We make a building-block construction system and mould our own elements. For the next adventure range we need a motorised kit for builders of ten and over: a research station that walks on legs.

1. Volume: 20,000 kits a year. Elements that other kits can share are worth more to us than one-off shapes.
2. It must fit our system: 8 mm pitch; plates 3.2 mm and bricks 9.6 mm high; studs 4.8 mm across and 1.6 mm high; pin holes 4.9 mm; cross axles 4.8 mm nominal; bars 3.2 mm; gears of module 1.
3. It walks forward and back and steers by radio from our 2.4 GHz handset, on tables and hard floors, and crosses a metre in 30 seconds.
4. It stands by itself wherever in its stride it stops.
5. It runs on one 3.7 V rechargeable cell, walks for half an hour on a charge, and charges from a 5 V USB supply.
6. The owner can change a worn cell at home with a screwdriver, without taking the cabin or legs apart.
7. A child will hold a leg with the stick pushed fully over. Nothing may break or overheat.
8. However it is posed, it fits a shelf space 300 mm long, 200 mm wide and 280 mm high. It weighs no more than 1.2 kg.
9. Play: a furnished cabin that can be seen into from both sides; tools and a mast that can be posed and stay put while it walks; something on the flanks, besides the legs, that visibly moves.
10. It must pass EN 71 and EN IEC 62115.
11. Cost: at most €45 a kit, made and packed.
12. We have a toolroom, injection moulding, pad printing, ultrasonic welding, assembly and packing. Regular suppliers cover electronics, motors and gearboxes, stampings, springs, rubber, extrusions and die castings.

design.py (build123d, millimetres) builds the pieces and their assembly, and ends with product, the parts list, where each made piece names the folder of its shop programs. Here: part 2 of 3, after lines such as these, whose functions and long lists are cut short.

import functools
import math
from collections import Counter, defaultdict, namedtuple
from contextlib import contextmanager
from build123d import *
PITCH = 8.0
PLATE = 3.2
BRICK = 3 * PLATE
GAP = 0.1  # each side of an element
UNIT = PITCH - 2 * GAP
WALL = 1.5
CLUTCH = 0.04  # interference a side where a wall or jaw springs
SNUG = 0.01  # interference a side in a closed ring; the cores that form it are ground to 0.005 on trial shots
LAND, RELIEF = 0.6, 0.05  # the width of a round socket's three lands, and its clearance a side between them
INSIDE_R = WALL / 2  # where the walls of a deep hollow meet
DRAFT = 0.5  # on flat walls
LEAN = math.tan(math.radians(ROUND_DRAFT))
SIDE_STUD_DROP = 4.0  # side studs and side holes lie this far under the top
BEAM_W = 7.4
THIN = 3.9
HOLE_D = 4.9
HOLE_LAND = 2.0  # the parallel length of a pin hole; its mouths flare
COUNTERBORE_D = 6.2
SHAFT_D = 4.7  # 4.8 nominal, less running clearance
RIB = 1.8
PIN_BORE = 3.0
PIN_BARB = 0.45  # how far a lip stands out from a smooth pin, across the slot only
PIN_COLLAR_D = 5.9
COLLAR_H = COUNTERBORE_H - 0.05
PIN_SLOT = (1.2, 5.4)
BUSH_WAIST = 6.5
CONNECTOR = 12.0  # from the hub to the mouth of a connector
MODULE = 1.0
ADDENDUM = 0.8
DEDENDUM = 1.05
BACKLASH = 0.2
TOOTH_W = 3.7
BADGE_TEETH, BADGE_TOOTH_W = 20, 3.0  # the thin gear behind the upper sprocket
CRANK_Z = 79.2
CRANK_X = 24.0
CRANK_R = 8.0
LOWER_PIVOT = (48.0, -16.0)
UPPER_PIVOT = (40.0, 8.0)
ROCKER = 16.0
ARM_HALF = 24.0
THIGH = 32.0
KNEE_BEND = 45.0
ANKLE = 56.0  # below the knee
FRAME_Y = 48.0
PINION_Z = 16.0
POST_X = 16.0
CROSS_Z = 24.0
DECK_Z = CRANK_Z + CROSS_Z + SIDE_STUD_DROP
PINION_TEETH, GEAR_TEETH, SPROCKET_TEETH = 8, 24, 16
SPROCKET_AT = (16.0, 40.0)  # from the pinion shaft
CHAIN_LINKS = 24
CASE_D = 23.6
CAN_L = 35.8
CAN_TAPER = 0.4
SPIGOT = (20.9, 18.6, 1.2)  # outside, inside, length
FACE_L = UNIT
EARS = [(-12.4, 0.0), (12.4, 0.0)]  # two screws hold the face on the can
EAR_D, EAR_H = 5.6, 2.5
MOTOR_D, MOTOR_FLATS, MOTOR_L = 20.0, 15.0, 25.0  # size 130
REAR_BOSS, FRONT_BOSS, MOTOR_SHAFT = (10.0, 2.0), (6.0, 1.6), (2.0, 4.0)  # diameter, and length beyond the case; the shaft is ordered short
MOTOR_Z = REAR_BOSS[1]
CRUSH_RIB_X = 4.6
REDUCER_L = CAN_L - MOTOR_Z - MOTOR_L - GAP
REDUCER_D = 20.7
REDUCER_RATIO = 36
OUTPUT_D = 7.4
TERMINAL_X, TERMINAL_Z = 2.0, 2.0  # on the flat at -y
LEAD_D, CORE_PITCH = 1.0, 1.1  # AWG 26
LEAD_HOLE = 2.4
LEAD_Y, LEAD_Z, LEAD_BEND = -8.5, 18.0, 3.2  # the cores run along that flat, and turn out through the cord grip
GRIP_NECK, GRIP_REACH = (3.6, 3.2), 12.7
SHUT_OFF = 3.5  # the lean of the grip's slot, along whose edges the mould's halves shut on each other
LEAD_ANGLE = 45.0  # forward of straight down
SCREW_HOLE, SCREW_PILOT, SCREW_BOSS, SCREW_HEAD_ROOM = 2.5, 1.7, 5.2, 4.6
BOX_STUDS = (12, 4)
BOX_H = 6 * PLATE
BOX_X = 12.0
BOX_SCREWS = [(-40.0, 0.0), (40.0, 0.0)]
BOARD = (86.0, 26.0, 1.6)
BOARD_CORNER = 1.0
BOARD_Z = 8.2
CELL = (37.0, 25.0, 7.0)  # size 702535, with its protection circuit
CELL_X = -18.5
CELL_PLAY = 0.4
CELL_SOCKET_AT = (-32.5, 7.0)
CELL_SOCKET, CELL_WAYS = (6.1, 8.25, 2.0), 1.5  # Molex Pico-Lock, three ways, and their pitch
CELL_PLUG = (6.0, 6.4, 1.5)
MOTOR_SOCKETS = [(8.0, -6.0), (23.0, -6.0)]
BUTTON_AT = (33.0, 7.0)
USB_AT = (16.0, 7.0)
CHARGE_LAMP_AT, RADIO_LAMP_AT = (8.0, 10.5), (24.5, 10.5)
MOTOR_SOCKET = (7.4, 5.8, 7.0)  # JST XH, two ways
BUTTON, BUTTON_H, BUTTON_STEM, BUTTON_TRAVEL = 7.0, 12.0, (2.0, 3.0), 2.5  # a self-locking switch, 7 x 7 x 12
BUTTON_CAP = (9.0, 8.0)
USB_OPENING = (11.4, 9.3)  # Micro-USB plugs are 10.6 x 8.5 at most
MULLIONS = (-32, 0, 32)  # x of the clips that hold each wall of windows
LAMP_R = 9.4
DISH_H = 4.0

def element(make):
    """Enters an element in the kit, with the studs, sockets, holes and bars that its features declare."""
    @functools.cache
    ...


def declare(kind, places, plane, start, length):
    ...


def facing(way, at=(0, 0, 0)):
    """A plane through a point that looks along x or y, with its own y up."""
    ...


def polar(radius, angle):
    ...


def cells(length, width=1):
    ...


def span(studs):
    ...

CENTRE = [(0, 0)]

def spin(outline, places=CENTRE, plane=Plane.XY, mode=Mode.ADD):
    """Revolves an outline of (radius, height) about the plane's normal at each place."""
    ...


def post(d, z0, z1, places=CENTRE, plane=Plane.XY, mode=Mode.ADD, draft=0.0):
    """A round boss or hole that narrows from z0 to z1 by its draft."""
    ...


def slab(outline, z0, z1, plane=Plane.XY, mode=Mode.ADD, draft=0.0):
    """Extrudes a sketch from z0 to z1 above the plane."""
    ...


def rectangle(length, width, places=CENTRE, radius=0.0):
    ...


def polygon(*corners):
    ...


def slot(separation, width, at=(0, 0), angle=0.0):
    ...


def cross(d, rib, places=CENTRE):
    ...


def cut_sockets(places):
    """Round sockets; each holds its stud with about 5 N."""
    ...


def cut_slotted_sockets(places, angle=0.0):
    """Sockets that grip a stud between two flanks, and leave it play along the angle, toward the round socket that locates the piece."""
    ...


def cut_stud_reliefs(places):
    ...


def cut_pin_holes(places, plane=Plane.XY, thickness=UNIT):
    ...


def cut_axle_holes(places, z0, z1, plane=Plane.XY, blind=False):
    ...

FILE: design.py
@element
def make_ankle_connector():
    along, end = facing((1, 0)), CONNECTOR - GAP
    with BuildPart() as ankle:
        post(BEAM_W, -UNIT / 2, UNIT / 2)
        slab(rectangle(1.4, 5.8, [(4.3, 0)]), -UNIT / 2, UNIT / 2)
        for way in (1, -1):
            slab(rectangle(4, 5.8, [(2, 0)]), way * 2.7, way * UNIT / 2)
        spin([(0, 3), (BUSH_WAIST / 2, 3), (BUSH_WAIST / 2, end - 1.1), (BEAM_W / 2, end - 1.1), (BEAM_W / 2, end), (0, end)], plane=along)
        cut_axle_holes(CENTRE, -UNIT / 2, UNIT / 2)
        cut_axle_holes(CENTRE, PITCH / 2 - GAP, CONNECTOR, along, blind=True)
        for window in (rectangle(4.6, 1.1, [(8, 0)]), rectangle(1.1, 4.0)):
            slab(window, -PITCH, PITCH, facing((0, -1)), Mode.SUBTRACT)
    return ankle.part


def bush(length, d=BEAM_W, flange=1.2, slit=False):
    end, waist = length / 2, BUSH_WAIST / 2
    with BuildPart() as piece:
        spin([(0, -end), (d / 2, -end), (d / 2, flange - end), (waist, flange + 0.4 - end), (waist, end - flange - 0.4), (d / 2, end - flange), (d / 2, end), (0, end)])
        cut_axle_holes(CENTRE, -end, end)
        if slit:
            slab(rectangle(1.1, length - 2 * flange - 1), -d, d, facing((0, -1)), Mode.SUBTRACT)
    return piece.part


@element
def make_bush():
    return bush(UNIT, slit=True)


@element
def make_half_bush():
    return bush(THIN, flange=1.0)


@element
def make_shin_collar():
    return bush(6.8, d=10.4, flange=1.9)


@element
def make_sleeve():
    with BuildPart() as sleeve:
        for way in (1, -1):
            post(BEAM_W, 0, way * UNIT / 2, draft=LEAN)
        cut_axle_holes(CENTRE, -UNIT / 2, UNIT / 2)
    return sleeve.part


@element
def make_shin_guard():
    """A clear cup with four lugs round its foot. It grips the core, and reaches over a connector or sleeve."""
    foot, length, d = 3.8, 11.2, 10.3
    with BuildPart() as guard:
        post(d, 0, length, draft=LEAN)
        for angle in (45, -45):
            slab(Rot(0, 0, angle) * rectangle(12.8, 3.2), 0, 5, draft=DRAFT)
        post(BEAM_W + 0.3, length, foot, mode=Mode.SUBTRACT, draft=LEAN)
        cut_axle_holes(CENTRE, 0, foot)
    return guard.part


def axle(studs, stop=False):
    """The head of an axle with a stop sinks into the counterbore of a pin hole."""
    end, r = span(studs) / 2, SHAFT_D / 2
    with BuildPart() as piece:
        slab(cross(SHAFT_D, RIB), -end, end)
        if stop:
            post(PIN_COLLAR_D, end - COLLAR_H, end)
        else:
            spin([(r - 0.4, end), (r + 0.4, end), (r + 0.4, end - 0.8)], mode=Mode.SUBTRACT)
        spin([(r - 0.4, -end), (r + 0.4, -end), (r + 0.4, 0.8 - end)], mode=Mode.SUBTRACT)
    declare("axle", CENTRE, Plane.XY, -end, 2 * end)
    return piece.part


@element
def make_axle_2():
    return axle(2)


@element
def make_axle_3():
    return axle(3)


@element
def make_axle_3_with_stop():
    return axle(3, stop=True)


@element
def make_axle_4():
    return axle(4)


@element
def make_axle_5():
    return axle(5)


@element
def make_axle_5_and_a_half():
    return axle(5.5)


@element
def make_axle_6():
    return axle(6)


def pin(below, friction):
    """A hollow snap pin: one layer above its collar, and one or two below. A friction pin is tight in its holes, and so is a long pin in its middle layer.

    Each slotted end has two lips, with a ramp on both sides, so that it goes in and comes out by hand.
    """
    free, tight, collar = SHAFT_D / 2, HOLE_D / 2 + SNUG, COLLAR_H
    r, tips = HOLE_D / 2 + CLUTCH if friction else free, (PITCH - GAP, GAP - below * PITCH)
    with BuildPart() as piece:
        for tip in tips:
            way = math.copysign(1, tip)
            crest = tip - way * PIN_BARB
            spin([(0, 0), (PIN_COLLAR_D / 2, 0), (PIN_COLLAR_D / 2, way * collar), (r, way * collar), (r, crest), (free - GAP, tip), (0, tip)])
            spin([(0, crest - way * 0.6), (free - 0.6, crest - way * 0.6), (free, crest), (free - 0.35, tip), (0, tip)], [(-PIN_BARB, 0), (PIN_BARB, 0)])
        if below > 1:
            middle, land = -PITCH / 2, HOLE_LAND / 2
            spin([(0, middle + land + 0.8), (free, middle + land + 0.8), (tight, middle + land), (tight, middle - land), (free, middle - land - 0.8), (0, middle - land - 0.8)])
        post(PIN_BORE, *tips, mode=Mode.SUBTRACT)
        for tip in tips:
            slab(slot(2 * PIN_SLOT[1] - PIN_SLOT[0], PIN_SLOT[0], (0, tip), 90), -PITCH, PITCH, facing((0, -1)), Mode.SUBTRACT)
    declare("pin", CENTRE, Plane.XY, 0, tips[0])
    declare("pin", CENTRE, Plane.XY, tips[1], UNIT)
    if below > 1:
        declare("land", CENTRE, Plane.XY, GAP - PITCH, UNIT)
    return piece.part


@element
def make_smooth_pin():
    return pin(1, friction=False)


@element
def make_long_smooth_pin():
    return pin(2, friction=False)


@element
def make_friction_pin():
    return pin(1, friction=True)


# ---------------------------------------------------------------- gears and chain

def gear_outline(teeth):
    """Involute stub teeth of 20 degrees, the first along +x; radial under the base circle, or undercut there with fewer than 12 teeth."""
    pitch = MODULE * teeth / 2
    base, root, tip = pitch * math.cos(math.radians(20)), pitch - DEDENDUM, pitch + ADDENDUM

    def involute(radius):
        pressure = math.acos(base / radius)
        return math.tan(pressure) - pressure

    def half(radius):
        return math.degrees((math.pi * MODULE / 2 - BACKLASH) / (2 * pitch) + involute(pitch) - involute(radius))

    waist = half(base) * (0.8 if teeth < 12 else 1)
    with BuildSketch() as outline:
        with BuildLine():
            for k in range(teeth):
                at = 360 * k / teeth
                for way in (-1, 1):
                    Line(polar(root, at + way * waist), polar(base, at + way * half(base)))
                    ThreePointArc(*[polar(r, at + way * half(r)) for r in (base, (base + tip) / 2, tip)])
                Line(polar(tip, at - half(tip)), polar(tip, at + half(tip)))
                Line(polar(root, at + waist), polar(root, at + 360 / teeth - waist))
        make_face()
    return outline.sketch


def gear(teeth, width=TOOTH_W, hub=UNIT, holes=()):
    web = MODULE * teeth - 2 * DEDENDUM - 2 * WALL
    with BuildPart() as wheel:
        slab(gear_outline(teeth), -width / 2, width / 2)
        if teeth > 12:
            for way in (1, -1):
                post(web, way * width / 2, way * 0.8, mode=Mode.SUBTRACT)
            post(7.0, -hub / 2, hub / 2)
            post(6.6, -2.9, 2.9, list(holes))
            post(HOLE_D, -hub / 2, hub / 2, list(holes), mode=Mode.SUBTRACT)
        cut_axle_holes(CENTRE, -hub / 2, hub / 2)
    return wheel.part


@element
def make_gear_8():
    return gear(PINION_TEETH, width=UNIT)


@element
def make_gear_16():
    return gear(SPROCKET_TEETH)


@element
def make_gear_20():
    return gear(BADGE_TEETH, width=BADGE_TOOTH_W, hub=THIN)


@element
def make_gear_24():
    return gear(GEAR_TEETH, holes=cells(2, 2))


def chain_rollers():
    """The rollers' places round both sprockets, and the angle of one of them on the upper sprocket."""
    big, small = MODULE * GEAR_TEETH / 2, MODULE * SPROCKET_TEETH / 2
    apart, heading = math.hypot(*SPROCKET_AT), math.degrees(math.atan2(SPROCKET_AT[1], SPROCKET_AT[0]))
    leave = math.degrees(math.acos((big - small) / apart))
    with BuildLine() as line:
        lower = CenterArc((0, 0), big, heading + leave, 360 - 2 * leave)
        upper = CenterArc(SPROCKET_AT, small, heading - leave, 2 * leave)
        Line(lower @ 1, upper @ 0)
        Line(upper @ 1, lower @ 0)
    loop = line.wire()
    first = loop.param_at_point(polar(big, 247.5))
    rollers = [loop @ ((first + k / CHAIN_LINKS) % 1) for k in range(CHAIN_LINKS)]
    top = max(rollers, key=lambda roller: roller.dot(Vector(SPROCKET_AT))) - Vector(SPROCKET_AT)
    return [(roller.X, roller.Y) for roller in rollers], math.degrees(math.atan2(top.Y, top.X))


@element
def make_chain():
    rollers, _ = chain_rollers()
    links = [slot(math.dist(a, b), 3.8, ((a[0] + b[0]) / 2, (a[1] + b[1]) / 2), math.degrees(math.atan2(b[1] - a[1], b[0] - a[0])))
             for a, b in zip(rollers, rollers[1:] + rollers[:1])]
    with BuildPart() as chain:
        post(1.2, -3.5, 3.5, rollers)
        for first, inner in enumerate((2.1, 3.0)):
            for way in (1, -1):
                slab(Sketch(links[first::2]), way * inner, way * (inner + 0.8))
        for way in (1, -1):  # the pins' ends lie sunk in the outer links
            post(1.8, way * 3.5, way * 4, rollers, mode=Mode.SUBTRACT)
    return chain.part


# ---------------------------------------------------------------- motor unit, along +z from its closed end

MOTOR_PINS = [polar(PITCH, LEAD_ANGLE + 90 * k) for k in range(4)]
SPIGOT_GAP = COUNTERBORE_D + 0.4  # at each pin hole; the reducer's lugs key into these
CAN_BORE = MOTOR_D / 2 + GAP


def motor_section():
    with BuildSketch() as section:
        Circle(MOTOR_D / 2)
        Rectangle(MOTOR_D + 1, MOTOR_FLATS, mode=Mode.INTERSECT)
    return section.sketch


def grip_slot(play=0.0, top=CAN_L):
    """Seen from -y: the slot in the can's wall. It is open to the mouth, so that the motor goes in with its lead soldered on."""
    floor, half = LEAD_Z - GRIP_NECK[1] / 2, GRIP_NECK[0] / 2 - play
    mouth = half + (top - floor) * math.tan(math.radians(SHUT_OFF))
    return polygon((-half, floor), (half, floor), (mouth, top), (-mouth, top))


@element
def make_motor_can():
    """Its floor centres the motor's rear boss, and four crush ribs grip the motor's flats against turning."""
    r, rib, land = CASE_D / 2, 2.4, MOTOR_Z + 2.5
    ribs = rectangle(1.4, rib, [(x, way * (MOTOR_FLATS / 2 - CLUTCH + rib / 2)) for x in (-CRUSH_RIB_X, CRUSH_RIB_X) for way in (1, -1)])
    with BuildPart() as can:
        post(CASE_D, CAN_L, 0, draft=CAN_TAPER / CAN_L)
        post(SCREW_BOSS, CAN_L, CAN_L - 9.5, EARS, draft=LEAN)
        spin([(0, MOTOR_Z), (CAN_BORE, MOTOR_Z), (CAN_BORE + CAN_TAPER, CAN_L), (0, CAN_L)], mode=Mode.SUBTRACT)
        post(REAR_BOSS[0] + GAP, 0, MOTOR_Z, mode=Mode.SUBTRACT)
        slab(ribs, MOTOR_Z, land)
        slab(ribs, land, land + 7, draft=2)
        post(SCREW_PILOT + GAP, CAN_L, CAN_L - 8, EARS, mode=Mode.SUBTRACT, draft=LEAN / 2)
        slab(grip_slot(), MOTOR_FLATS / 2, r + 1, facing((0, -1)), Mode.SUBTRACT)
    return can.part


@element
def make_cord_grip():
    """Moulded on the two cores, which turn outward in it. Its neck slides down the can's slot, between two flanges."""
    (width, height), inside, outside, side = GRIP_NECK, MOTOR_D / 2 - 0.2, CASE_D / 2 - GAP, facing((0, -1))
    foot, top = LEAD_Z - LEAD_BEND, LEAD_Z + height / 2
    with BuildLine(Plane.YZ) as way_out:
        JernArc((LEAD_Y, foot), (0, 1), LEAD_BEND, 90)
        Line((LEAD_Y - LEAD_BEND, LEAD_Z), (-CASE_D, LEAD_Z))
    with BuildPart() as grip:
        slab(rectangle(width + 1.6, top - foot, [(0, (foot + top) / 2)]), MOTOR_FLATS / 2 + GAP, inside, side)
        slab(grip_slot(-CLUTCH, top), inside, outside, side)
        slab(rectangle(width + 1.6, height + 1.4, [(0, LEAD_Z)], 0.8), outside, GRIP_REACH, side)
        sweep(Pos(0, LEAD_Y, foot) * slot(CORE_PITCH, LEAD_D + GAP), way_out.line, mode=Mode.SUBTRACT)
    return grip.part


@element
def make_motor_face():
    """Its spigot centres the can and the reducer, and its tongue shuts the can's slot down to the cord grip."""
    r, tip = CASE_D / 2, LEAD_Z + GRIP_NECK[1] / 2 + GAP - CAN_L
    with BuildPart() as tongue:
        spin([(r - 1.4, 0), (r, 0), (r - 0.2, tip), (r - 1.2, tip)])
        slab(grip_slot(play=RELIEF), 0, r, facing((0, -1), (0, 0, -CAN_L)), Mode.INTERSECT)
    with BuildPart() as face:
        post(SPIGOT[0], 0, -SPIGOT[2])
        post(SPIGOT[1], 0, -SPIGOT[2], mode=Mode.SUBTRACT)
        post(SPIGOT_GAP, 0, -SPIGOT[2], MOTOR_PINS, mode=Mode.SUBTRACT)
        post(CASE_D, 0, FACE_L, draft=LEAN)
        add(tongue.part)
        post(EAR_D, 0, EAR_H, EARS)
        post(SCREW_HEAD_ROOM, EAR_H, FACE_L, EARS, mode=Mode.SUBTRACT, draft=-LEAN)
        post(SCREW_HOLE, 0, EAR_H, EARS, mode=Mode.SUBTRACT)
        post(OUTPUT_D + 0.4, FACE_L, 0, mode=Mode.SUBTRACT, draft=LEAN / 2)
        cut_pin_holes(MOTOR_PINS, Plane.XY.offset(FACE_L / 2), FACE_L)
        post(3.0, FACE_L, WALL, [polar(7.2, 90 * k) for k in range(4)], mode=Mode.SUBTRACT, draft=LEAN)
    return face.part


@element
def make_motor_stator():
    flat_side = facing((0, -1)).offset(MOTOR_FLATS / 2)
    with BuildPart() as motor:
        slab(motor_section(), 0, MOTOR_L)
        post(REAR_BOSS[0], 0, -REAR_BOSS[1])
        post(FRONT_BOSS[0], MOTOR_L, MOTOR_L + FRONT_BOSS[1])
        slab(rectangle(1.4, 0.3, [(-TERMINAL_X, TERMINAL_Z), (TERMINAL_X, TERMINAL_Z)]), 0, 1.6, flat_side)
        slab(rectangle(2 * TERMINAL_X - 1, 1.2, [(0, TERMINAL_Z - 0.7)]), 0, 1.2, flat_side)  # 100 nF across the terminals
        post(MOTOR_SHAFT[0] + 0.06, 0, MOTOR_L + FRONT_BOSS[1], mode=Mode.SUBTRACT)
        post(13.0, 3, MOTOR_L - 3, mode=Mode.SUBTRACT)
    return motor.part


@element
def make_motor_rotor():
    with BuildPart() as rotor:
        post(MOTOR_SHAFT[0], 0.1, MOTOR_L + MOTOR_SHAFT[1])
        post(12.4, 3.1, MOTOR_L - 3.1)
    return rotor.part


@element
def make_reducer_ring():
    """Pressed on the motor's front boss, which centres the sun in it."""
    gears = FRONT_BOSS[1] + GAP, REDUCER_L - 0.5
    with BuildPart() as ring:
        post(SPIGOT_GAP - GAP, 0, REDUCER_L, MOTOR_PINS)
        post(SPIGOT[1] - GAP, 0, REDUCER_L)
        post(REDUCER_D, 0, REDUCER_L, mode=Mode.INTERSECT)
        post(REDUCER_D, 0, REDUCER_L - SPIGOT[2])
        post(FRONT_BOSS[0] - 4 * SNUG, 0, gears[0], mode=Mode.SUBTRACT)
        post(16.4, *gears, mode=Mode.SUBTRACT)
        post(OUTPUT_D + GAP, gears[1], REDUCER_L, mode=Mode.SUBTRACT)
    return ring.part


@element
def make_reducer_sun():
    foot, top = FRONT_BOSS[1] + 2 * GAP, MOTOR_SHAFT[1]
    with BuildPart() as sun:
        post(3.9, foot, top)
        post(MOTOR_SHAFT[0] - 0.04, foot, top, mode=Mode.SUBTRACT)
    return sun.part


@element
def make_reducer_carrier():
    foot, top = FRONT_BOSS[1] + 2 * GAP, REDUCER_L + GAP + FACE_L
    with BuildPart() as carrier:
        post(16.0, foot, REDUCER_L - 0.6)
        post(OUTPUT_D, foot, top - GAP)
        post(4.3, foot, MOTOR_SHAFT[1] + 0.3, mode=Mode.SUBTRACT)
        cut_axle_holes(CENTRE, top - PITCH, top, blind=True)
    return carrier.part


# ---------------------------------------------------------------- battery box, from the middle of its underside

BOX_L, BOX_W = (span(studs) for studs in BOX_STUDS)
BOX_SOCKETS = [(x, y) for x, y in cells(*BOX_STUDS) if x == -44]  # this row locates the box
BOX_SLOTS = [(x, y) for x, y in cells(*BOX_STUDS) if x in (-12, 44)]  # two more rows grip; so few that a hand lifts the box
BOX_RELIEFS = [(x, y) for x, y in cells(*BOX_STUDS) if -44 < x < -12]  # the other studs under it stand free
BOARD_TOP = BOARD_Z + BOARD[2]


@element
def make_box_shell():
    ceiling = BOX_H - WALL
    with BuildPart() as hollow:
        slab(rectangle(BOX_L - 2 * WALL, BOX_W - 2 * WALL), PLATE, ceiling, draft=DRAFT)
        fillet([edge for edge in hollow.edges() if edge.center().Z > PLATE + GAP], INSIDE_R)
    with BuildPart() as shell:
        slab(rectangle(BOX_L, BOX_W), PLATE, BOX_H, draft=DRAFT)
        add(hollow.part, mode=Mode.SUBTRACT)
        post(SCREW_BOSS, ceiling, BOARD_TOP, BOX_SCREWS, draft=LEAN)
        post(SCREW_PILOT, BOARD_TOP, ceiling, BOX_SCREWS, mode=Mode.SUBTRACT)
        # the cell lies between the front post and these ribs
        slab(rectangle(1.1, 5, [(CELL_X + CELL[0] / 2 + CELL_PLAY + 0.55, y) for y in (-8, 8)]), ceiling, BOARD_TOP + 2.5, draft=DRAFT)
        for way in (1, -1):
            slab(rectangle(1.1, 2.4, [(CELL_X + x, way * (CELL[1] / 2 + CELL_PLAY + 1.2)) for x in (-10, 10)]), ceiling, BOARD_TOP + 2.5, draft=DRAFT)
    return shell.part


@element
def make_box_cover():
    with BuildPart() as cover:
        slab(rectangle(BOX_L, BOX_W), 0, PLATE)
        # a lip locates the shell
        slab(rectangle(BOX_L - 2 * WALL - 0.4, BOX_W - 2 * WALL - 0.4, radius=INSIDE_R), PLATE, PLATE + 1.2)
        slab(rectangle(BOX_L - 2 * WALL - 2.6, BOX_W - 2 * WALL - 2.6), PLATE, PLATE + 1.2, mode=Mode.SUBTRACT)
        slab(rectangle(6 * PITCH - 2, BOX_W - 2 * WALL - 2.6, [(16, 0)]), WALL, PLATE, mode=Mode.SUBTRACT)
        post(7.0, WALL, BOARD_Z, BOX_SCREWS, draft=LEAN)
        cut_sockets(BOX_SOCKETS)
        cut_slotted_sockets(BOX_SLOTS)
        cut_stud_reliefs(BOX_RELIEFS)
        post(SCREW_HEAD_ROOM, 0, BOARD_Z - WALL, BOX_SCREWS, mode=Mode.SUBTRACT, draft=LEAN)
        post(SCREW_HOLE, BOARD_Z - WALL, BOARD_Z, BOX_SCREWS, mode=Mode.SUBTRACT)
        slab(rectangle(MOTOR_SOCKET[0] + 0.6, MOTOR_SOCKET[1] + 0.6, MOTOR_SOCKETS), 0, PLATE, mode=Mode.SUBTRACT)
        slab(rectangle(*USB_OPENING, [USB_AT], 1.5), 0, PLATE, mode=Mode.SUBTRACT)
        post(BUTTON_CAP[0] + 1.4, 0, PLATE, [BUTTON_AT], mode=Mode.SUBTRACT)
        post(1.6, 0, PLATE, [CHARGE_LAMP_AT, RADIO_LAMP_AT], mode=Mode.SUBTRACT)
    return cover.part


def flipped(places):
    """The board hangs with its parts down."""
    return [(x, -y) for x, y in places]


@element
def make_receiver_board():
    with BuildPart() as board:
        slab(rectangle(*BOARD[:2], radius=BOARD_CORNER), 0, BOARD[2])
        post(SCREW_HOLE, 0, BOARD[2], BOX_SCREWS, mode=Mode.SUBTRACT)
    return board.part


@element
def make_cell():
    with BuildPart() as cell:
        slab(rectangle(*CELL[:2]), 0, CELL[2])
        fillet(cell.edges().filter_by(Axis.X), 1.5)
    return cell.part


@element
def make_cell_socket():
    """Its mouth looks along -x."""
    (length, width, height), (_, mouth, thickness) = CELL_SOCKET, CELL_PLUG
    with BuildPart() as socket:
        slab(rectangle(length, width), 0, height)
        slab(rectangle(mouth, thickness + GAP, [(0, height / 2)]), length / 2, -1.1, facing((-1, 0)), Mode.SUBTRACT)
    return socket.part


@element
def make_cell_plug():
    """Drawn in its socket."""
    (length, width, thickness), level, back = CELL_PLUG, CELL_SOCKET[2] / 2, facing((-1, 0))
    with BuildPart() as plug:
        slab(rectangle(width + 2 * CLUTCH, thickness, [(0, level)]), -1, length - 1, back)
        slab(rectangle(width + 1, thickness, [(0, level)]), CELL_SOCKET[0] / 2 + GAP, length - 1, back)
        post(LEAD_D + GAP, length - 1, length - 2.5, [(k * CELL_WAYS, level) for k in (-1, 0, 1)], back, Mode.SUBTRACT)
    return plug.part


@element
def make_motor_socket():
    length, width, height = MOTOR_SOCKET
    with BuildPart() as socket:
        slab(rectangle(length, width), 0, height)
        slab(rectangle(length - 1.6, width - 1.6), 1.6, height, mode=Mode.SUBTRACT)
        slab(rectangle(1.4, 1.0, [(0, width / 2 - 0.5)]), 1.6, height, mode=Mode.SUBTRACT)
    return socket.part


@element
def make_motor_plug():
    """Keyed by a rib; drawn from the socket's foot."""
    length, width, height = MOTOR_SOCKET
    with BuildPart() as plug:
        slab(rectangle(length - 1.6 + 2 * CLUTCH, width - 1.6 + 2 * CLUTCH), 1.6, BOARD_Z + 0.2)
        slab(rectangle(1.2, 1.0, [(0, width / 2 - 0.6)]), 1.8, height)
        slab(rectangle(13.6, 13.6, radius=1.0), BOARD_Z + 0.2, BOARD_Z + 10)
        post(LEAD_HOLE, BOARD_Z + 10, BOARD_Z + 6, mode=Mode.SUBTRACT)
    return plug.part


@element
def make_power_button():
    with BuildPart() as body:
        slab(rectangle(BUTTON, BUTTON), 0, BUTTON)
        slab(rectangle(5.1, 5.1), BUTTON - 2 - BUTTON_TRAVEL, BUTTON - 1, mode=Mode.SUBTRACT)
        slab(rectangle(3.7, 3.7), BUTTON - 1, BUTTON, mode=Mode.SUBTRACT)
    return body.part


@element
def make_power_button_stem():
    with BuildPart() as stem:
        slab(rectangle(5.0, 5.0), BUTTON - 2, BUTTON - 1)
        slab(rectangle(3.6, 3.6), BUTTON - 1, BUTTON + BUTTON_TRAVEL)
        slab(rectangle(*BUTTON_STEM), BUTTON + BUTTON_TRAVEL, BUTTON_H)
    return stem.part


@element
def make_button_cap():
    foot = BUTTON + BUTTON_TRAVEL
    with BuildPart() as cap:
        post(BUTTON_CAP[0], foot, foot + BUTTON_CAP[1])
        fillet(cap.edges().group_by(Axis.Z)[-1], 1.0)
        slab(rectangle(*[size - 2 * SNUG for size in BUTTON_STEM]), foot, BUTTON_H + GAP, mode=Mode.SUBTRACT)
    return cap.part


@element
def make_screw():
    with BuildPart() as screw:
        spin([(0, -9.5), (0.2, -9.5), (1.1, -7.7), (1.1, 0), (2.1, 0), (2.1, 1.1), (1.4, 1.8), (0, 1.8)])
        slab(cross(2.4, 0.5), 1.8, 0.8, mode=Mode.SUBTRACT)
    return screw.part


# ================================================================ the model, step by step; the battery box and the motor units come to the buyer closed

WHITE, GREY, DARK, BLACK = "white", "light grey", "dark grey", "black"
ORANGE, YELLOW, RED, TAN, GOLD = "orange", "yellow", "red", "tan", "gold"
CLEAR, CLEAR_ORANGE, CLEAR_AMBER, CLEAR_BLUE, CLEAR_YELLOW = "clear", "clear orange", "clear amber", "clear blue", "clear yellow"
FINISH = {
    WHITE: "#f4f4f2 plastic", GREY: "#b6b8ba plastic", DARK: "#626568 plastic", BLACK: "#1e1e20 plastic",
    ORANGE: "#f27c16 plastic", YELLOW: "#f9c536 plastic", RED: "#dc1e24 plastic", TAN: "#e6d88e plastic", GOLD: "#dcbc62 plastic",
    CLEAR: "clear", CLEAR_ORANGE: "clear #ff6a0a", CLEAR_AMBER: "clear #f0b45a", CLEAR_BLUE: "clear #58c4e6", CLEAR_YELLOW: "clear #f0d020",
}
SIDES = {"left": -1, "right": 1}
ENDS = {"front": -1, "rear": 1}
FRONT, REAR = -90, 90
UP, DOWN, FORWARD, BACKWARD = (0, 0, 1), (0, 0, -1), (-1, 0, 0), (1, 0, 0)
STOCK = {("plate", 1): (1, 2, 3, 4, 6, 8), ("plate", 2): (1, 2, 3, 4, 6, 8), ("brick", 1): (1, 2, 3, 4), ("brick", 2): (1, 2, 4),
         ("tile", 1): (1, 2, 3, 4), ("tile", 2): (1, 2, 4)}

# Poses of the parts that are set by hand
CONSOLE_HINGE, CONSOLE_LEAN = (-56.0, 0.0, DECK_Z - 9.5 * PLATE), 30.0
CHIN_HINGE, CHIN_LEAN = (-72.0, 0.0, DECK_Z + 5.5 * PLATE), 42.0
SCREEN_SWING = 48.0
SHOULDER_X, SHOULDER_Y, SHOULDER_Z = -88.0, 12.0, DECK_Z - 13.5 * PLATE
ARM_SWING = {"left": (15.0, 8.0), "right": (17.0, 90.0)}  # upper arm and forearm, forward from hanging
FINGER_SWING = {"upper": 5.0, "lower": 46.0}
ANTENNA_LEAN, ANTENNA_YAW, ANTENNA_RISE, ANTENNA_ROLL, WING_SWEEP = 33.0, 37.0, 16.0, 4.0, 20.0

# How far each goes from its pose until something meets; the ball's room is an oval, given by its two axes
SHOULDER_RANGE = {"left": [-17, 135], "right": [-41, 117]}
ELBOW_RANGE = {"left": [-19, 87], "right": [-186, 7]}
FINGER_RANGE = {"upper": [-148, 127], "lower": [-38, 176]}
ANTENNA_RANGE = [-37, 66]
BALL_RANGE = {"tilt": [-22, 10], "lean": [-48, 48], "turn": [-180, 180]}
WING_RANGE = [-119, 79]

Copy = namedtuple("Copy", "name piece element colour place body")
Bench = namedtuple("Bench", "body frame steps")
COPIES, JOINS, JOINTS, LOOPS, COUPLES, DRIVES, ORDER = [], [], [], [], [], [], []
benches = [Bench("frame", Location(), ORDER)]
counts = Counter()


def level(course):
    return DECK_Z + course * PLATE


def outward(side):
    return 90 + 90 * side


def world(point):
    return tuple((benches[-1].frame * Pos(point)).position)


def world_way(way):
    return [round(v, 6) for v in Vector(world(way)) - benches[-1].frame.position]


def way_in(way, travel=None, path=None):
    if path:
        return {"path": [world_way(move) for move in path]}
    return {"from": world_way(way), "travel": travel}


@contextmanager
def working_on(body=None, frame=Location()):
    bench = benches[-1]
    benches.append(Bench(body or bench.body, bench.frame * frame, bench.steps))
    yield
    benches.pop()


@contextmanager
def built_aside(name, way=UP, travel=30, path=None):
    """A group that is built on the table and then put on as one."""
    bench, steps = benches[-1], []
    benches.append(bench._replace(steps=steps))
    yield
    benches.pop()
    bench.steps.extend([{"group": name, "steps": steps}, {"put": ["@" + name], **way_in(way, travel, path)}])


def put(colour, name, place, way=None, travel=16, path=None, with_last=False):
    """One copy and its step. Unless a way is given, it comes down its own z."""
    bench, place = benches[-1], place.location if isinstance(place, Plane) else place
    piece = f"{colour} {name}".strip().capitalize()
    counts[piece] += 1
    copy = Copy(f"{piece}-{counts[piece]}", piece, name, colour, bench.frame * place, bench.body)
    COPIES.append(copy)
    if with_last:
        bench.steps[-1]["put"].append(copy.name)
    else:
        bench.steps.append({"put": [copy.name], **way_in(way or tuple(Plane(place).z_dir), travel, path)})
    return copy.name


def lay(colour, name, x, y, course, turn=0, way=UP):
    return put(colour, name, Location((x, y, level(course)), (0, 0, turn)), way)


def stack(place, *layers):
    """Elements one on another, each (colour, name, height)."""
    place, height = place.location if isinstance(place, Plane) else place, 0
    for colour, name, rise in layers:
        put(colour, name, place * Pos(0, 0, height))
        height += rise


def bond(studs, stock, longest, stagger):
    """Stock lengths that make up a row; every other row starts short, so that the seams don't line up."""
    lengths = [longest // 2] if stagger % 2 and studs > longest > 1 else []
    while sum(lengths) < studs:
        lengths.append(max(n for n in stock if n <= min(longest, studs - sum(lengths))))
    return lengths


def cover(colour, family, xs, ys, course, longest=4, across=False, wide=2, way=UP):
    """Covers a rectangle with plates, bricks or tiles, in rows along x or across it."""
    (start, stop), (edge, far) = [sorted(ends) for ends in ((ys, xs) if across else (xs, ys))]
    row = course
    while edge < far:
        width, at = min(wide, round((far - edge) / PITCH)), start
        for length in bond(round((stop - start) / PITCH), STOCK[family, width], longest, row):
            middle = (at + length * PITCH / 2, edge + width * PITCH / 2)
            lay(colour, f"{family} {min(length, width)}x{max(length, width)}", *middle[::-1 if across else 1], course, 90 * (across != (length < width)), way)
            at += length * PITCH
        edge, row = edge + width * PITCH, row + 1


def cover_both(colour, family, xs, ys, course, **how):
    for side in SIDES.values():
        cover(colour, family, xs, [side * y for y in ys], course, **how)


def hinge(name, on, moves, at, axis=(0, 1, 0), **more):
    JOINTS.append({"name": name, "type": "hinge", "on": on, "moves": moves, "at": list(at), "axis": list(axis), **more})


# ---------------------------------------------------------------- belly

def along_x(x, y, z):
    """For a beam that lies across the chassis, or a pin or axle that points along it."""
    return Plane((x, y, CRANK_Z + z), x_dir=(0, 1, 0), z_dir=(1, 0, 0))


def cross_beam(colour, holes, x, z, middle=0.0, **how):
    put(colour, f"beam {holes}", along_x(x, middle - (holes - 1) * PITCH / 2, z), **how)


BOX_AT = Pos(BOX_X, 0, level(-14))
BOARD_AT = BOX_AT * Pos(0, 0, BOARD_Z) * Rot(180, 0, 0)  # the side that carries the parts


def battery_box():
    """For a new cell: pull the plugs, take the rear column off, lift the box from its studs, draw it out to the rear and undo its two screws."""
    with built_aside("battery box"):
        shell = put(DARK, "box shell", BOX_AT)
        JOINS.append([put("", "cell", BOX_AT * Pos(CELL_X, 0, BOX_H - WALL - CELL[2]), DOWN), shell, "glue"])  # on adhesive tape
        with built_aside("receiver", DOWN):
            board = put("", "receiver board", BOARD_AT * Pos(0, 0, -BOARD[2]))
            for x, y in flipped(MOTOR_SOCKETS):
                JOINS.append([put("", "motor socket", BOARD_AT * Pos(x, y)), board, "solder"])
            socket_at = BOARD_AT * Pos(*flipped([CELL_SOCKET_AT])[0])
            socket = put("", "cell socket", socket_at)
            button_at = BOARD_AT * Pos(*flipped([BUTTON_AT])[0])
            button = put("", "power button", button_at)
            with working_on("power button"):
                stem = put("", "power button stem", button_at, with_last=True)
            JOINS.extend([[socket, board, "solder"], [button, board, "solder"]])
            JOINTS.append({"name": "power button", "type": "slide", "on": "frame", "moves": "power button", "at": list(button_at.position), "axis": list(UP),
                           "range": [0, BUTTON_TRAVEL], "holds_by": [stem, button]})
        JOINS.append([put("", "cell plug", socket_at, path=[(-4.5, 0, 0), (0, 0, -12)]), socket, "press"])
        put(DARK, "box cover", BOX_AT, DOWN)
        for x, y in BOX_SCREWS:
            put("", "screw", BOX_AT * Pos(x, y, BOARD_Z - WALL) * Rot(180, 0, 0), travel=20)
        with working_on("power button"):
            JOINS.append([put("", "button cap", button_at), stem, "press"])

def belly():
    cross_beam(GREY, 13, -PITCH, -CROSS_Z, middle=-PITCH)
    for y in (-32, 32):
        put(BLACK, "friction pin", along_x(-12, y, -CROSS_Z), FORWARD)
    cross_beam(BLACK, 11, -POST_X, -CROSS_Z, middle=-PITCH, way=FORWARD)
    for x, way in ((-20, FORWARD), (-4, BACKWARD)):
        for y in (-8, 8):
            put(BLACK, "friction pin", along_x(x, y, -CROSS_Z), way)
        lay(BLACK, "holed brick 1x4", x + 4 * way[0], 0, -18, REAR, way)
    for y in (-8, 8):
        lay(DARK, "plate 2x8", -28, y, -15)
        lay(DARK, "plate 2x2", -60, y, -16, way=DOWN)
        lay(ORANGE, "plate 2x3", -72, y, -15)
    lay(GREY, "belly slope 2x2", -44, 0, -17, FRONT, DOWN)
    battery_box()
    for side in SIDES.values():
        lay(DARK, "plate 2x3", 64, side * 8, -15, way=DOWN)
    lay(GREY, "ladder", 68, -12, -16, way=DOWN)


def tongue():
    """Returns the clips that take the tool arms."""
    clips = {name: lay(BLACK, "clip plate 1x1", SHOULDER_X + PITCH, side * SHOULDER_Y, -14, FRONT) for name, side in SIDES.items()}
    lay(BLACK, "plate 1x2", -80, 0, -14, REAR)
    lay(BLACK, "plate 1x4", -72, 0, -14, REAR)
    cover(GREY, "plate", (-68, -52), (-16, 16), -14)
    cover(GREY, "tile", (-84, -52), (-16, 16), -13, longest=2)
    return clips


def front_column():
    cover(BLACK, "brick", (-52, -36), (-16, 16), -14)
    lay(BLACK, "plate 2x4", -44, 0, -11, REAR)
    lay(BLACK, "handle plate 1x2", -48, 0, -10, FRONT)
    lay(BLACK, "brick 1x4", -40, 0, -10, REAR)
    for course in (-9, -8):
        lay(BLACK, "plate 1x2", -48, 0, course, REAR)
    for side in SIDES.values():
        lay(BLACK, "side stud brick 1x1", -48, side * 12, -10, FRONT)
        put(RED, "round plate 1x1", facing((-1, 0), (-52 + GAP, side * 12, level(-7) - SIDE_STUD_DROP)))
    cover(DARK, "plate", (-60, -36), (-16, 16), -7)
    lay(BLACK, "inverted slope 2x2", -60, 0, -6, FRONT)
    lay(BLACK, "brick 2x2", -44, 0, -6)
    for side in SIDES.values():
        lay(GREY, "inverted corner 2x2", -60, side * 16, -6, FRONT * (side > 0))
        lay(GREY, "inverted slope 2x2", -44, side * 16, -6, outward(side))
    for side in SIDES.values():
        lay(GREY, "inverted slope 1x2", -68, side * 20, -3, FRONT)
        lay(BLACK, "inverted slope 2x2", -68, side * 8, -3, FRONT)
        lay(GREY, "brick 1x3", -48, side * 20, -3)
    cover(BLACK, "brick", (-60, -36), (-16, 16), -3, across=True)


def rear_column():
    lay(DARK, "plate 2x4", 68, 0, -14, REAR)
    cover(DARK, "plate", (60, 76), (-16, 16), -13)
    lay(DARK, "brick 1x4", 64, 0, -12, REAR)
    for course in (-9, -8):
        lay(DARK, "plate 1x4", 64, 0, course, REAR)
    for y in (-8, 8):
        lay(DARK, "side stud brick 1x2", 72, y, -12, REAR)
        stack(facing((1, 0), (76 - GAP, y, level(-9.5))), (DARK, "round plate 2x2", PLATE), *[(CLEAR_ORANGE, "axle plate 2x2", PLATE)] * 6)
    lay(DARK, "plate 2x4", 68, 0, -7, REAR)
    cover(DARK, "brick", (60, 76), (-16, 16), -6)
    lay(DARK, "plate 2x4", 68, 0, -3, REAR)
    for course in (-2, -1):
        lay(DARK, "plate 1x4", 64, 0, course, REAR)
    for y in (-24, 24):
        lay(DARK, "plate 1x4", 72, y, -2, REAR)
    lay(DARK, "plate 1x2", 72, 0, -2, REAR)
    cover(DARK, "plate", (68, 76), (-40, 40), -1, across=True, longest=6)


# ---------------------------------------------------------------- side frames, drives and legs

def meet(a, ra, b, rb):
    """Where two links of these lengths from a and b meet, to the left of the line from a to b."""
    apart = math.dist(a, b)
    along = (ra ** 2 - rb ** 2 + apart ** 2) / (2 * apart)
    aside = math.sqrt(ra ** 2 - along ** 2)
    dx, dz = (b[0] - a[0]) / apart, (b[1] - a[1]) / apart
    return a[0] + along * dx - aside * dz, a[1] + along * dz + aside * dx


def heading(a, b):
    return math.degrees(math.atan2(b[1] - a[1], b[0] - a[0]))


def linkage(crank_angle):
    """Crank pin, elbow, knee and hip of a rear leg's Klann linkage, from the middle gear's axis."""
    reach = polar(CRANK_R, crank_angle)
    crank_pin = (CRANK_X + reach[0], reach[1])
    elbow = meet(crank_pin, ARM_HALF, LOWER_PIVOT, ROCKER)
    knee = (2 * elbow[0] - crank_pin[0], 2 * elbow[1] - crank_pin[1])
    return crank_pin, elbow, knee, meet(UPPER_PIVOT, ROCKER, knee, THIGH)


def spot(side, layer, point, end=1):
    """Layer 0 holds the rails; layers count outward from it."""
    return end * point[0], side * (FRAME_Y + layer * PITCH), CRANK_Z + point[1]


def flat(side, layer, point, angle=0.0, end=1):
    """The plane of an element in a layer. At the front end it is the rear one's mirror image."""
    x, z = polar(1, angle)
    return Plane(spot(side, layer, point, end), x_dir=(end * x, 0, z), z_dir=(0, -end, 0))


def pointing(side, layer, point, way, end=1):
    return facing((0, way), spot(side, layer, point, end))


def leg_frame():
    """In the leg's plane: the knee at the origin, the shin along +x."""
    thigh = 180 + KNEE_BEND

    def on_shin(at, way=1):
        return facing((way, 0), (at, 0, 0))

    def on_thigh(at):
        return facing(polar(1, thigh), (*polar(at, thigh), 0))

    down_the_shin = (1, 0, 0)
    put(GREY, "knee connector", Location())
    put(GREY, "axle 3", on_thigh(THIGH / 2))
    put(GREY, "sleeve", on_thigh(THIGH / 2), travel=THIGH)
    put(GREY, "hip connector", Location(polar(THIGH, thigh), KNEE_BEND), (*polar(1, thigh), 0))
    put(GREY, "axle 6", on_shin(ANKLE / 2))
    for colour, name, at, way in ((CLEAR, "shin guard", 15.9, -1), (GREY, "shin collar", 19.7, 1), (CLEAR, "shin guard", 23.6, 1),
                                  (CLEAR_AMBER, "sleeve", 31.8, 1), (CLEAR_ORANGE, "sleeve", 40.0, 1)):
        put(colour, name, on_shin(at, way), down_the_shin, travel=ANKLE)
    put(GREY, "ankle connector", Location((ANKLE, 0), 180), down_the_shin)
    put(RED, "axle 2", Pos(ANKLE, 0))
    put(DARK, "foot cheek", Pos(ANKLE, 0, -6), DOWN)
    put(RED, "axle 2", Pos(ANKLE + PITCH, 0))
    put(BLACK, "toe", Pos(ANKLE + PITCH, 0))
    put(DARK, "foot cheek", Pos(ANKLE, 0, 6))


def leg(name, shaft, side, end, out):
    """One leg with its crank, two rockers and connecting arm; out is 1 outside the rails and -1 inside.

    A foot is down for half a turn and moves 43 mm. Front and rear feet don't keep pace and scuff, so a turn takes the body 32 to 85 mm.
    """
    crank_angle, away = 90 - 90 * out, (0, side * out, 0)
    crank_pin, elbow, knee, hip = linkage(crank_angle)
    arm, lower, upper, shin = (f"{name} {part}" for part in ("arm", "lower rocker", "upper rocker", "leg"))

    def smooth_pin(layer, point, way=away):
        put(TAN, "smooth pin", pointing(side, out * layer, point, 1, end), way)

    with working_on(upper):
        put(GREY, "beam 3", flat(side, out, UPPER_PIVOT, heading(UPPER_PIVOT, hip), end), away)
    with working_on(lower):
        put(GREY, "beam 3", flat(side, 2 * out, LOWER_PIVOT, heading(LOWER_PIVOT, elbow), end), away)
        smooth_pin(2.5, elbow)
    with working_on(shaft):
        put(BLACK, "crank", flat(side, 2 * out, (CRANK_X, 0), crank_angle, end), away)
        smooth_pin(2.5, crank_pin)
    with working_on(shin), built_aside(shin, away):
        with working_on(frame=flat(side, 2 * out, knee, heading(hip, knee) - KNEE_BEND, end).location):
            leg_frame()
        smooth_pin(1.5, hip, (0, -side * out, 0))
        smooth_pin(2.5, knee)
    with working_on(arm):
        put(GREY, "beam 7", flat(side, 3 * out, crank_pin, heading(crank_pin, knee), end), away)

    hinge(f"{name} crank pin", shaft, arm, spot(side, 2.5 * out, crank_pin, end))
    hinge(f"{name} knee", arm, shin, spot(side, 2.5 * out, knee, end))
    hinge(f"{name} lower pivot", "frame", lower, spot(side, 1.5 * out, LOWER_PIVOT, end))
    hinge(f"{name} upper pivot", "frame", upper, spot(side, 0.5 * out, UPPER_PIVOT, end))
    LOOPS.append({"between": [lower, arm], "at": spot(side, 2.5 * out, elbow, end), "axis": [0, 1, 0]})
    LOOPS.append({"between": [upper, shin], "at": spot(side, 1.5 * out, hip, end), "axis": [0, 1, 0]})


def motor_at(side):
    return facing((0, side), (0, side * (FRAME_Y - PITCH / 2 - GAP - FACE_L - CAN_L), CRANK_Z + PINION_Z))


def can_at(side):
    """Turned so that the lead leaves forward and down."""
    return motor_at(side).location * Rot(0, 0, side * LEAD_ANGLE)


def motor_unit(name, side):
    rotor_body, pinion_body, reducer = f"{name} rotor", f"{name} pinion", Pos(0, 0, MOTOR_Z + MOTOR_L)
    with built_aside(f"{name} motor", (0, -side, 0)), working_on(frame=can_at(side)):
        can = put(GREY, "motor can", Location())
        stator = put("", "motor stator", Pos(0, 0, MOTOR_Z), travel=40)
        with working_on(rotor_body):
            rotor = put("", "motor rotor", Pos(0, 0, MOTOR_Z), with_last=True)
        grip = put("", "cord grip", Location(), travel=25)
        ring = put("", "reducer ring", reducer)
        with working_on(rotor_body):
            sun = put("", "reducer sun", reducer, with_last=True)
        with working_on(pinion_body):
            carrier = put("", "reducer carrier", reducer * Rot(0, 0, -side * LEAD_ANGLE), with_last=True)
        put(DARK, "motor face", Pos(0, 0, CAN_L), travel=20)
        for x, y in EARS:
            put("", "screw", Pos(x, y, CAN_L + EAR_H))
    JOINS.extend([[stator, can, "press"], [grip, can, "press"], [ring, stator, "press"], [sun, rotor, "press"]])
    hinge(rotor_body, "frame", rotor_body, tuple(motor_at(side).from_local_coords((0, 0, MOTOR_Z + MOTOR_L / 2))))
    COUPLES.append({"follows": rotor_body, "drive": pinion_body, "ratio": REDUCER_RATIO, "between": [sun, carrier], "unit": True})
    # 2.8 mN m an ampere above 0.15 A, through 36:1 and 3:1 at 65%: 0.1 N m at 0.66 A, 0.13 at the controller's cap of 0.8 A (0.2 stalled at 1.17 A without it); walking takes 0.055 on average, at 80 rpm
    DRIVES.append({"joint": f"{name} drive", "by": [stator, rotor], "rated": 0.1, "peak": 0.13, "speed": 480})


def side_frame(name, side):
    out, inward = (0, side, 0), (0, -side, 0)
    drive, pinion = f"{name} drive", f"{name} pinion"
    low, top = LOWER_PIVOT[1], PINION_Z

    def on(colour, element_name, layer, point, way, angle=0.0, travel=50):
        return put(colour, element_name, flat(side, layer, point, angle), way, travel)

    # rails, held together by two angle beams and the motor
    on(DARK, "beam 13", 0, (-LOWER_PIVOT[0], low), out)
    on(DARK, "beam 7", 0, (-CRANK_X, 0), out)
    on(DARK, "beam 11", 0, (-UPPER_PIVOT[0], UPPER_PIVOT[1]), out)
    on(BLACK, "bridge beam", 0, (-POST_X, top), out)
    ties = [(end * x, z) for end in ENDS.values() for x, z in ((POST_X, 0), (POST_X, 8), (24, low), (32, low), (PITCH, top), (CRANK_X, 8), (CRANK_X + PITCH, 8))]
    for point in ties + [(POST_X, low), (0, top - PITCH)] + [(-POST_X, low)] * (side > 0):
        on(BLACK, "friction pin", -0.5, point, inward, travel=16)
    for end in ENDS.values():
        put(BLACK, "angle beam", flat(side, -1, (POST_X, low), 0, end), inward)
        put(BLACK, "corner beam", flat(side, -1, (CRANK_X, PITCH), -90, end), inward)  # the crank shaft's second bearing
    motor_unit(name, side)

    # gear train
    with working_on(drive):
        half_tooth = 180 / GEAR_TEETH
        on(GREY, "axle 4", 0.5, (0, 0), out, half_tooth)
        on(GREY, "bush", -1, (0, 0), inward, half_tooth, 16)
        middle = on(GREY, "gear 24", 1, (0, 0), out, half_tooth)
        on(GREY, "half bush", 1.75, (0, 0), out, half_tooth)
    hinge(drive, "frame", drive, spot(side, 0, (0, 0)))
    with working_on(pinion):
        on(GREY, "axle 5 and a half", 1.25, (0, top), out)
        small = on(DARK, "gear 8", 1, (0, top), out)
        on(GREY, "half bush", 1.75, (0, top), out)
    hinge(pinion, "frame", pinion, spot(side, 0, (0, top)))
    COUPLES.append({"follows": pinion, "drive": drive, "ratio": -GEAR_TEETH / PINION_TEETH, "between": [small, middle]})

    for end_name, end in ENDS.items():
        shaft, centre, corner = f"{name} {end_name} crank", (end * CRANK_X, 0), (end * POST_X, top)
        with working_on(shaft):
            on(GREY, "axle 5", 0, centre, out)
            wheel = on(GREY, "gear 24", 1, centre, out)
        hinge(shaft, "frame", shaft, spot(side, 0, centre))
        COUPLES.append({"follows": shaft, "drive": drive, "ratio": -1, "between": [wheel, middle]})
        on(DARK, "axle 5", 0, corner, out)
        on(GREY, "bush", -2, corner, inward, travel=16)
        on(GREY, "sleeve", 1, corner, out)
        on(GREY, "half bush", 1.75, corner, out)
        # pivots of the rockers
        block = (LOWER_PIVOT[0] - PITCH, low)
        put(TAN, "axle 3", flat(side, 0, block, 0, end), out, 30)
        put(BLACK, "crank", flat(side, 1, block, 0, end), out)
        put(TAN, "long smooth pin", pointing(side, 1.5, LOWER_PIVOT, side, end), travel=24)
        put(TAN, "smooth pin", pointing(side, -1.5, LOWER_PIVOT, side, end), inward)
        put(TAN, "long smooth pin", pointing(side, 0.5, UPPER_PIVOT, side, end), travel=24)
    on(GREY, "triangle", 2.25, (0, top), out)

    # hangers for the lower cross beams: on the left the rail is caught between two
    if side < 0:
        on(GREY, "axle 4", -0.5, (-POST_X, low), out)
        on(BLACK, "bush", -2, (-POST_X, low), inward, travel=16)
        on(DARK, "cross block", 1, (-POST_X, low), out, -90)
        on(DARK, "axle 4", 0.5, (0, low), out)
        on(WHITE, "bush", 2, (0, low), out)
    else:  # on the right between one and the head of its axle
        put(DARK, "axle 3 with stop", pointing(side, -1, (0, low), side), travel=30)
    on(BLACK, "cross block", -1, (0, low), inward, -90)
    if side > 0:
        on(WHITE, "bush", -2, (0, low), inward, travel=16)

    for end_name, end in ENDS.items():
        for place, way in (("outer", 1), ("inner", -1)):
            leg(f"{name} {end_name} {place}", f"{name} {end_name} crank", side, end, way)


def chassis():
    for name, side in SIDES.items():
        with built_aside(f"{name} side", (0, side, 0), 90):
            side_frame(name, side)
    from_behind = [(GAP + 3 * PITCH, 0, 0), (0, 0, -20)]
    for y in (-FRAME_Y - PITCH, PITCH - FRAME_Y, FRAME_Y - PITCH):
        put(GREY, "axle 3", along_x(-PITCH, y, -CROSS_Z), path=from_behind)
    put(BLACK, "sleeve", along_x(0, -FRAME_Y - PITCH, -CROSS_Z), path=[(PITCH, 0, 0), (0, 0, -20)])
    put(BLACK, "bush", along_x(-POST_X, FRAME_Y - PITCH, -CROSS_Z), path=[(-PITCH, 0, 0), (0, 0, -20)])
    for end in ENDS.values():
        lift_out = [(end * (PITCH + GAP), 0, 0), (0, 0, 20)]
        for y in (-FRAME_Y, FRAME_Y):
            put(BLACK, "friction pin", along_x(end * (POST_X - PITCH / 2), y, CROSS_Z), path=lift_out)
        cross_beam(DARK, 13, end * POST_X, CROSS_Z, path=lift_out)
        for y in (-16, 16):
            put(BLACK, "friction pin", along_x(end * (POST_X + PITCH / 2), y, CROSS_Z), path=lift_out)
        put(BLACK, "holed brick 1x6", Location((end * (POST_X + PITCH), 0, level(-3)), (0, 0, REAR)), path=lift_out)
    sockets = [copy.name for copy in COPIES if copy.element == "motor socket"]
    for socket, (x, y) in zip(sockets, flipped(MOTOR_SOCKETS)):
        JOINS.append([put("", "motor plug", BOARD_AT * Pos(x, y)), socket, "press"])


# ---------------------------------------------------------------- deck, hull and pods

def deck():
    with built_aside("deck"):
        lay(BLACK, "plate 1x6", -72, 0, 0, REAR)
        cover(DARK, "plate", (-68, -36), (-24, 24), 0)
        lay(DARK, "ledge plate", 0, 0, 0)
        lay(DARK, "corner plate", 0, 0, 0)
        for x in range(-28, 76, 16):
            for y, length in ((-40, 6), (0, 4), (40, 6)):
                lay(DARK, f"plate 2x{length}", x, y, 0, REAR)
        cover(DARK, "plate", (76, 84), (-64, 64), 0, across=True, longest=8)
        cover(GREY, "plate", (-76, 84), (-24, 24), 1)
        cover_both(GREY, "plate", (-68, 84), (24, 32), 1)
        cover_both(GREY, "plate", (-4, 84), (32, 56), 1)
        cover_both(GREY, "plate", (-36, 28), (56, 64), 1)
        cover_both(WHITE, "plate", (28, 84), (56, 64), 1, longest=6)


def wall(colour, xs, ys, across=False):
    """From the deck to the cabin's floor."""
    for family, course in (("brick", 2), ("brick", 5), ("plate", 8), ("plate", 9)):
        cover(colour, family, xs, ys, course, across=across)


def chin():
    normal = (-math.sin(math.radians(CHIN_LEAN)), 0, -math.cos(math.radians(CHIN_LEAN)))
    with working_on(frame=Plane(CHIN_HINGE, x_dir=(0, -1, 0), z_dir=normal).location), built_aside("chin", (0, 1, 0)):
        for x in (-8, 8):
            put(GREY, "plate 2x3", Location((x, 16, PLATE / 2), (0, 0, 90)))
        put(CLEAR, "tile 2x4", Pos(0, 12, 1.5 * PLATE))
        for x, _ in cells(4):
            put(CLEAR, "slope 1x1", Location((x, 24, 1.5 * PLATE), (0, 0, 180)))
        put(GREY, "clip plate 1x2", Pos(0, PITCH, -PLATE / 2), DOWN)
        for name, side in SIDES.items():
            put(BLACK, "side stud brick 1x1", Location((-side * 12, PITCH, PLATE / 2 - BRICK), (0, 0, -side * 90)), DOWN)
            put(WHITE, f"cheek {name}", Plane((-side * (16 - GAP), PITCH, PLATE / 2 - SIDE_STUD_DROP), x_dir=(0, 1, 0), z_dir=(-side, 0, 0)))


def hull():
    cover(GREY, "plate", (-76, -52), (-24, 24), 2, across=True)
    cover_both(GREY, "plate", (-68, -4), (24, 32), 2)
    for y in (-16, 0, 16):
        lay(GREY, "slope 1x2", -72, y, 3, FRONT)
    cover(ORANGE, "plate", (-68, -52), (-24, 24), 3)
    cover_both(ORANGE, "plate", (-68, -4), (24, 32), 3)
    lay(DARK, "plate 1x2", -64, 0, 4, REAR)
    lay(DARK, "handle plate 1x2", -64, 0, 5, FRONT)
    for course in (4, 7):
        cover(GREY, "brick", (-60, -52), (-24, 24), course, across=True)
    for side in SIDES.values():
        lay(GREY, "tile 1x2", -64, side * 16, 4, REAR)
        stack(Pos(-64, side * 28, level(4)), (WHITE, "round brick 1x1", BRICK), (WHITE, "round plate 1x1", PLATE), (WHITE, "round tile 1x1", PLATE))
        lay(GREY, "side stud brick 1x1" if side > 0 else "brick 1x1", -56, side * 28, 4, outward(side))  # the right one takes the emitter's hose
        cover(GREY, "brick", (-52, -4), (side * 24, side * 32), 4, longest=3)
        for x in (-52, -36, -20):
            lay(GREY, "inverted slope 2x2", x, side * 32, 7, outward(side))
        lay(GREY, "inverted slope 1x2", -8, side * 32, 7, outward(side))
        wall(GREY, (-4, 76), (side * 32, side * 40))
        for x in MULLIONS[1:]:  # the feet of the roof's posts
            stack(Pos(x, side * 28, level(2)), *[(DARK, "brick 1x1", BRICK)] * 3)
    # bulkheads and the rear wall
    for x in (-52, -28, 4, 36):
        wall(DARK, (x, x + PITCH), (-24, 24), across=True)
    wall(GREY, (68, 76), (-32, 32), across=True)
    for y in (-24, -8, 8, 24):
        lay(DARK, "grille 1x2", 80, y, 2, REAR)
    chin()


SPROCKET = (SPROCKET_AT[0], PINION_Z + SPROCKET_AT[1])


def pod(name, side):
    def at(colour, element_name, x, y, course, turn=0):
        lay(colour, element_name, x, side * y, course, turn)

    out = outward(side)
    cover(DARK, "tile", (28, 76), (side * 40, side * 56), 2, longest=2)
    # the front block carries the upper sprocket
    for course in (2, 3):
        at(GREY, "plate 1x2", 0, 48, course, REAR)
    at(GREY, "side stud brick 1x2", 0, 48, 4, FRONT)
    put(BLACK, "round tile 2x2", facing((-1, 0), (-4 + GAP, side * 48, level(6.5))))
    at(GREY, "tile 1x1", 0, 44, 9)
    at(GREY, "plate 1x1", 0, 52, 9)
    at(GREY, "brick 1x4", 12, 60, 2)
    for course in (5, 6):
        at(GREY, "plate 1x4", 12, 60, course)
    for course in (7, 8, 9):
        at(GREY, "plate 1x2", 4, 60, course)
    at(GREY, "brick 1x1", 24, 60, 7)
    with built_aside(f"{name} sprocket bearing"):
        at(GREY, "holed brick 1x1", SPROCKET[0], 60, 7)
        with working_on(f"{name} sprocket"):
            put(GREY, "axle 4", flat(side, 2, SPROCKET, chain_rollers()[1] + 180 / SPROCKET_TEETH), (0, side, 0), 30)
            put(GREY, "bush", flat(side, 0.5, SPROCKET, chain_rollers()[1] + 180 / SPROCKET_TEETH), (0, -side, 0))
    at(GREY, "brick 1x2", 24, 48, 2, REAR)
    at(GREY, "plate 1x2", 24, 48, 5, REAR)
    at(GREY, "side stud brick 1x1", 24, 52, 6, REAR)
    at(GREY, "brick 1x1", 24, 44, 6)
    at(GREY, "plate 1x2", 24, 48, 9, REAR)
    at(GREY, "plate 2x4", 12, 56, 10)
    at(GREY, "plate 1x3", 16, 44, 10)
    at(GREY, "tile 1x3", 16, 44, 11)
    at(GREY, "tile 1x4", 12, 52, 11)
    for x in (4, 20):
        at(GREY, "slope 1x2", x, 60, 11, out)
    # the tank on its bed
    at(WHITE, "slope 1x2", 36, 60, 2, out)
    at(WHITE, "slope 1x2", 52, 60, 2, out)
    at(WHITE, "slope 1x1", 64, 60, 2, out)
    stack(facing((1, 0), (28 - GAP, side * 52, level(9) - SIDE_STUD_DROP)), *[(GOLD, "round brick 2x2", BRICK)] * 3, (GOLD, "round plate 2x2", PLATE))
    put(CLEAR_AMBER, "canister", facing((1, 0), (28 - GAP + 3 * BRICK + PLATE, side * 52, level(9) - SIDE_STUD_DROP)), travel=40)
    # the end wall
    for course in (2, 5, 8):
        at(WHITE, "brick 1x2", 80, 48, course, REAR)
        with built_aside(f"{name} pod corner {course}"):
            at(WHITE, "double stud brick 1x1" if course == 5 else "side stud brick 1x1", 80, 60, course, FRONT)
            stack(facing((-1, 0), (76 + GAP, side * 60, level(course + 3) - SIDE_STUD_DROP)), (GREY, "round plate 1x1", PLATE), (GREY, "round tile 1x1", PLATE))
    put(GREY, "tile 2x2", facing((1, 0), (84 - GAP, side * 56, level(8))))
    at(WHITE, "curved slope 2x2", 76, 56, 11, out)
    at(WHITE, "tile 1x1", 80, 44, 11)


def chain_drive(name, side):
    out, lower_axis, phase = (0, side, 0), (0, PINION_Z), chain_rollers()[1] + 180 / SPROCKET_TEETH
    pinion, sprocket = f"{name} pinion", f"{name} sprocket"
    with working_on(pinion):
        lower = put(GREY, "gear 24", flat(side, 3, lower_axis), out)
    with working_on(sprocket):
        put(TAN, "gear 20", flat(side, 2.25, SPROCKET, phase), out, 20)
        upper = put(DARK, "gear 16", flat(side, 3, SPROCKET, phase), out)
    chain = put("", "chain", flat(side, 3, lower_axis))
    ORDER[-1] = {"put": [chain], "in_place": "wound"}
    with working_on(pinion):
        stack(pointing(side, 3.5, lower_axis, side), (CLEAR_ORANGE, "axle plate 4x4", PLATE), (WHITE, "dish 4x4", DISH_H),
              (DARK, "round plate 2x2", PLATE), (DARK, "round tile 2x2", PLATE))
    with working_on(sprocket):
        stack(pointing(side, 3.5, SPROCKET, side).location * Rot(0, 0, -side * phase), (CLEAR_ORANGE, "axle plate 2x2", PLATE), (WHITE, "round tile 2x2", PLATE))
    hinge(sprocket, "frame", sprocket, spot(side, 1.5, SPROCKET))
    # the chain only turns the badge; it drives no leg
    COUPLES.append({"follows": sprocket, "drive": pinion, "between": [upper, lower], "belt": chain})


# ---------------------------------------------------------------- cabin

def emitter():
    axis_y, axis_z = 56, level(11.5)
    with built_aside("emitter"):
        lay(GREY, "belly slope 2x2", -76, axis_y, 7, FRONT)
        lay(DARK, "end stud brick 1x2", -80, axis_y, 9, FRONT)
        lay(DARK, "brick 2x2", -68, axis_y, 9)
        lay(DARK, "plate 2x3", -56, axis_y, 8, way=DOWN)
        for course in (12, 13):
            lay(DARK, "plate 2x2", -68, axis_y, course)
        lay(DARK, "plate 2x2", -52, axis_y, 9)
        lay(DARK, "plate 2x4", -52, 48, 10, REAR)
        lay(DARK, "curved slope 2x2", -52, axis_y, 11, REAR)
        with working_on(frame=facing((-1, 0), (-84 + GAP, axis_y, axis_z)).location):
            put(GREY, "lamp carrier", Location())
            put(GREY, "nozzle", Pos(0, 0, PLATE))
            for k in range(4):
                stack(Pos(*polar(LAMP_R, 90 * k), PLATE), (GREY, "round plate 1x1", PLATE), (CLEAR, "round plate 1x1", PLATE))


def between_mullions(start, stop):
    edges = [start, *[x + way * PITCH / 2 for x in MULLIONS for way in (-1, 1)], stop]
    return zip(edges[::2], edges[1::2])
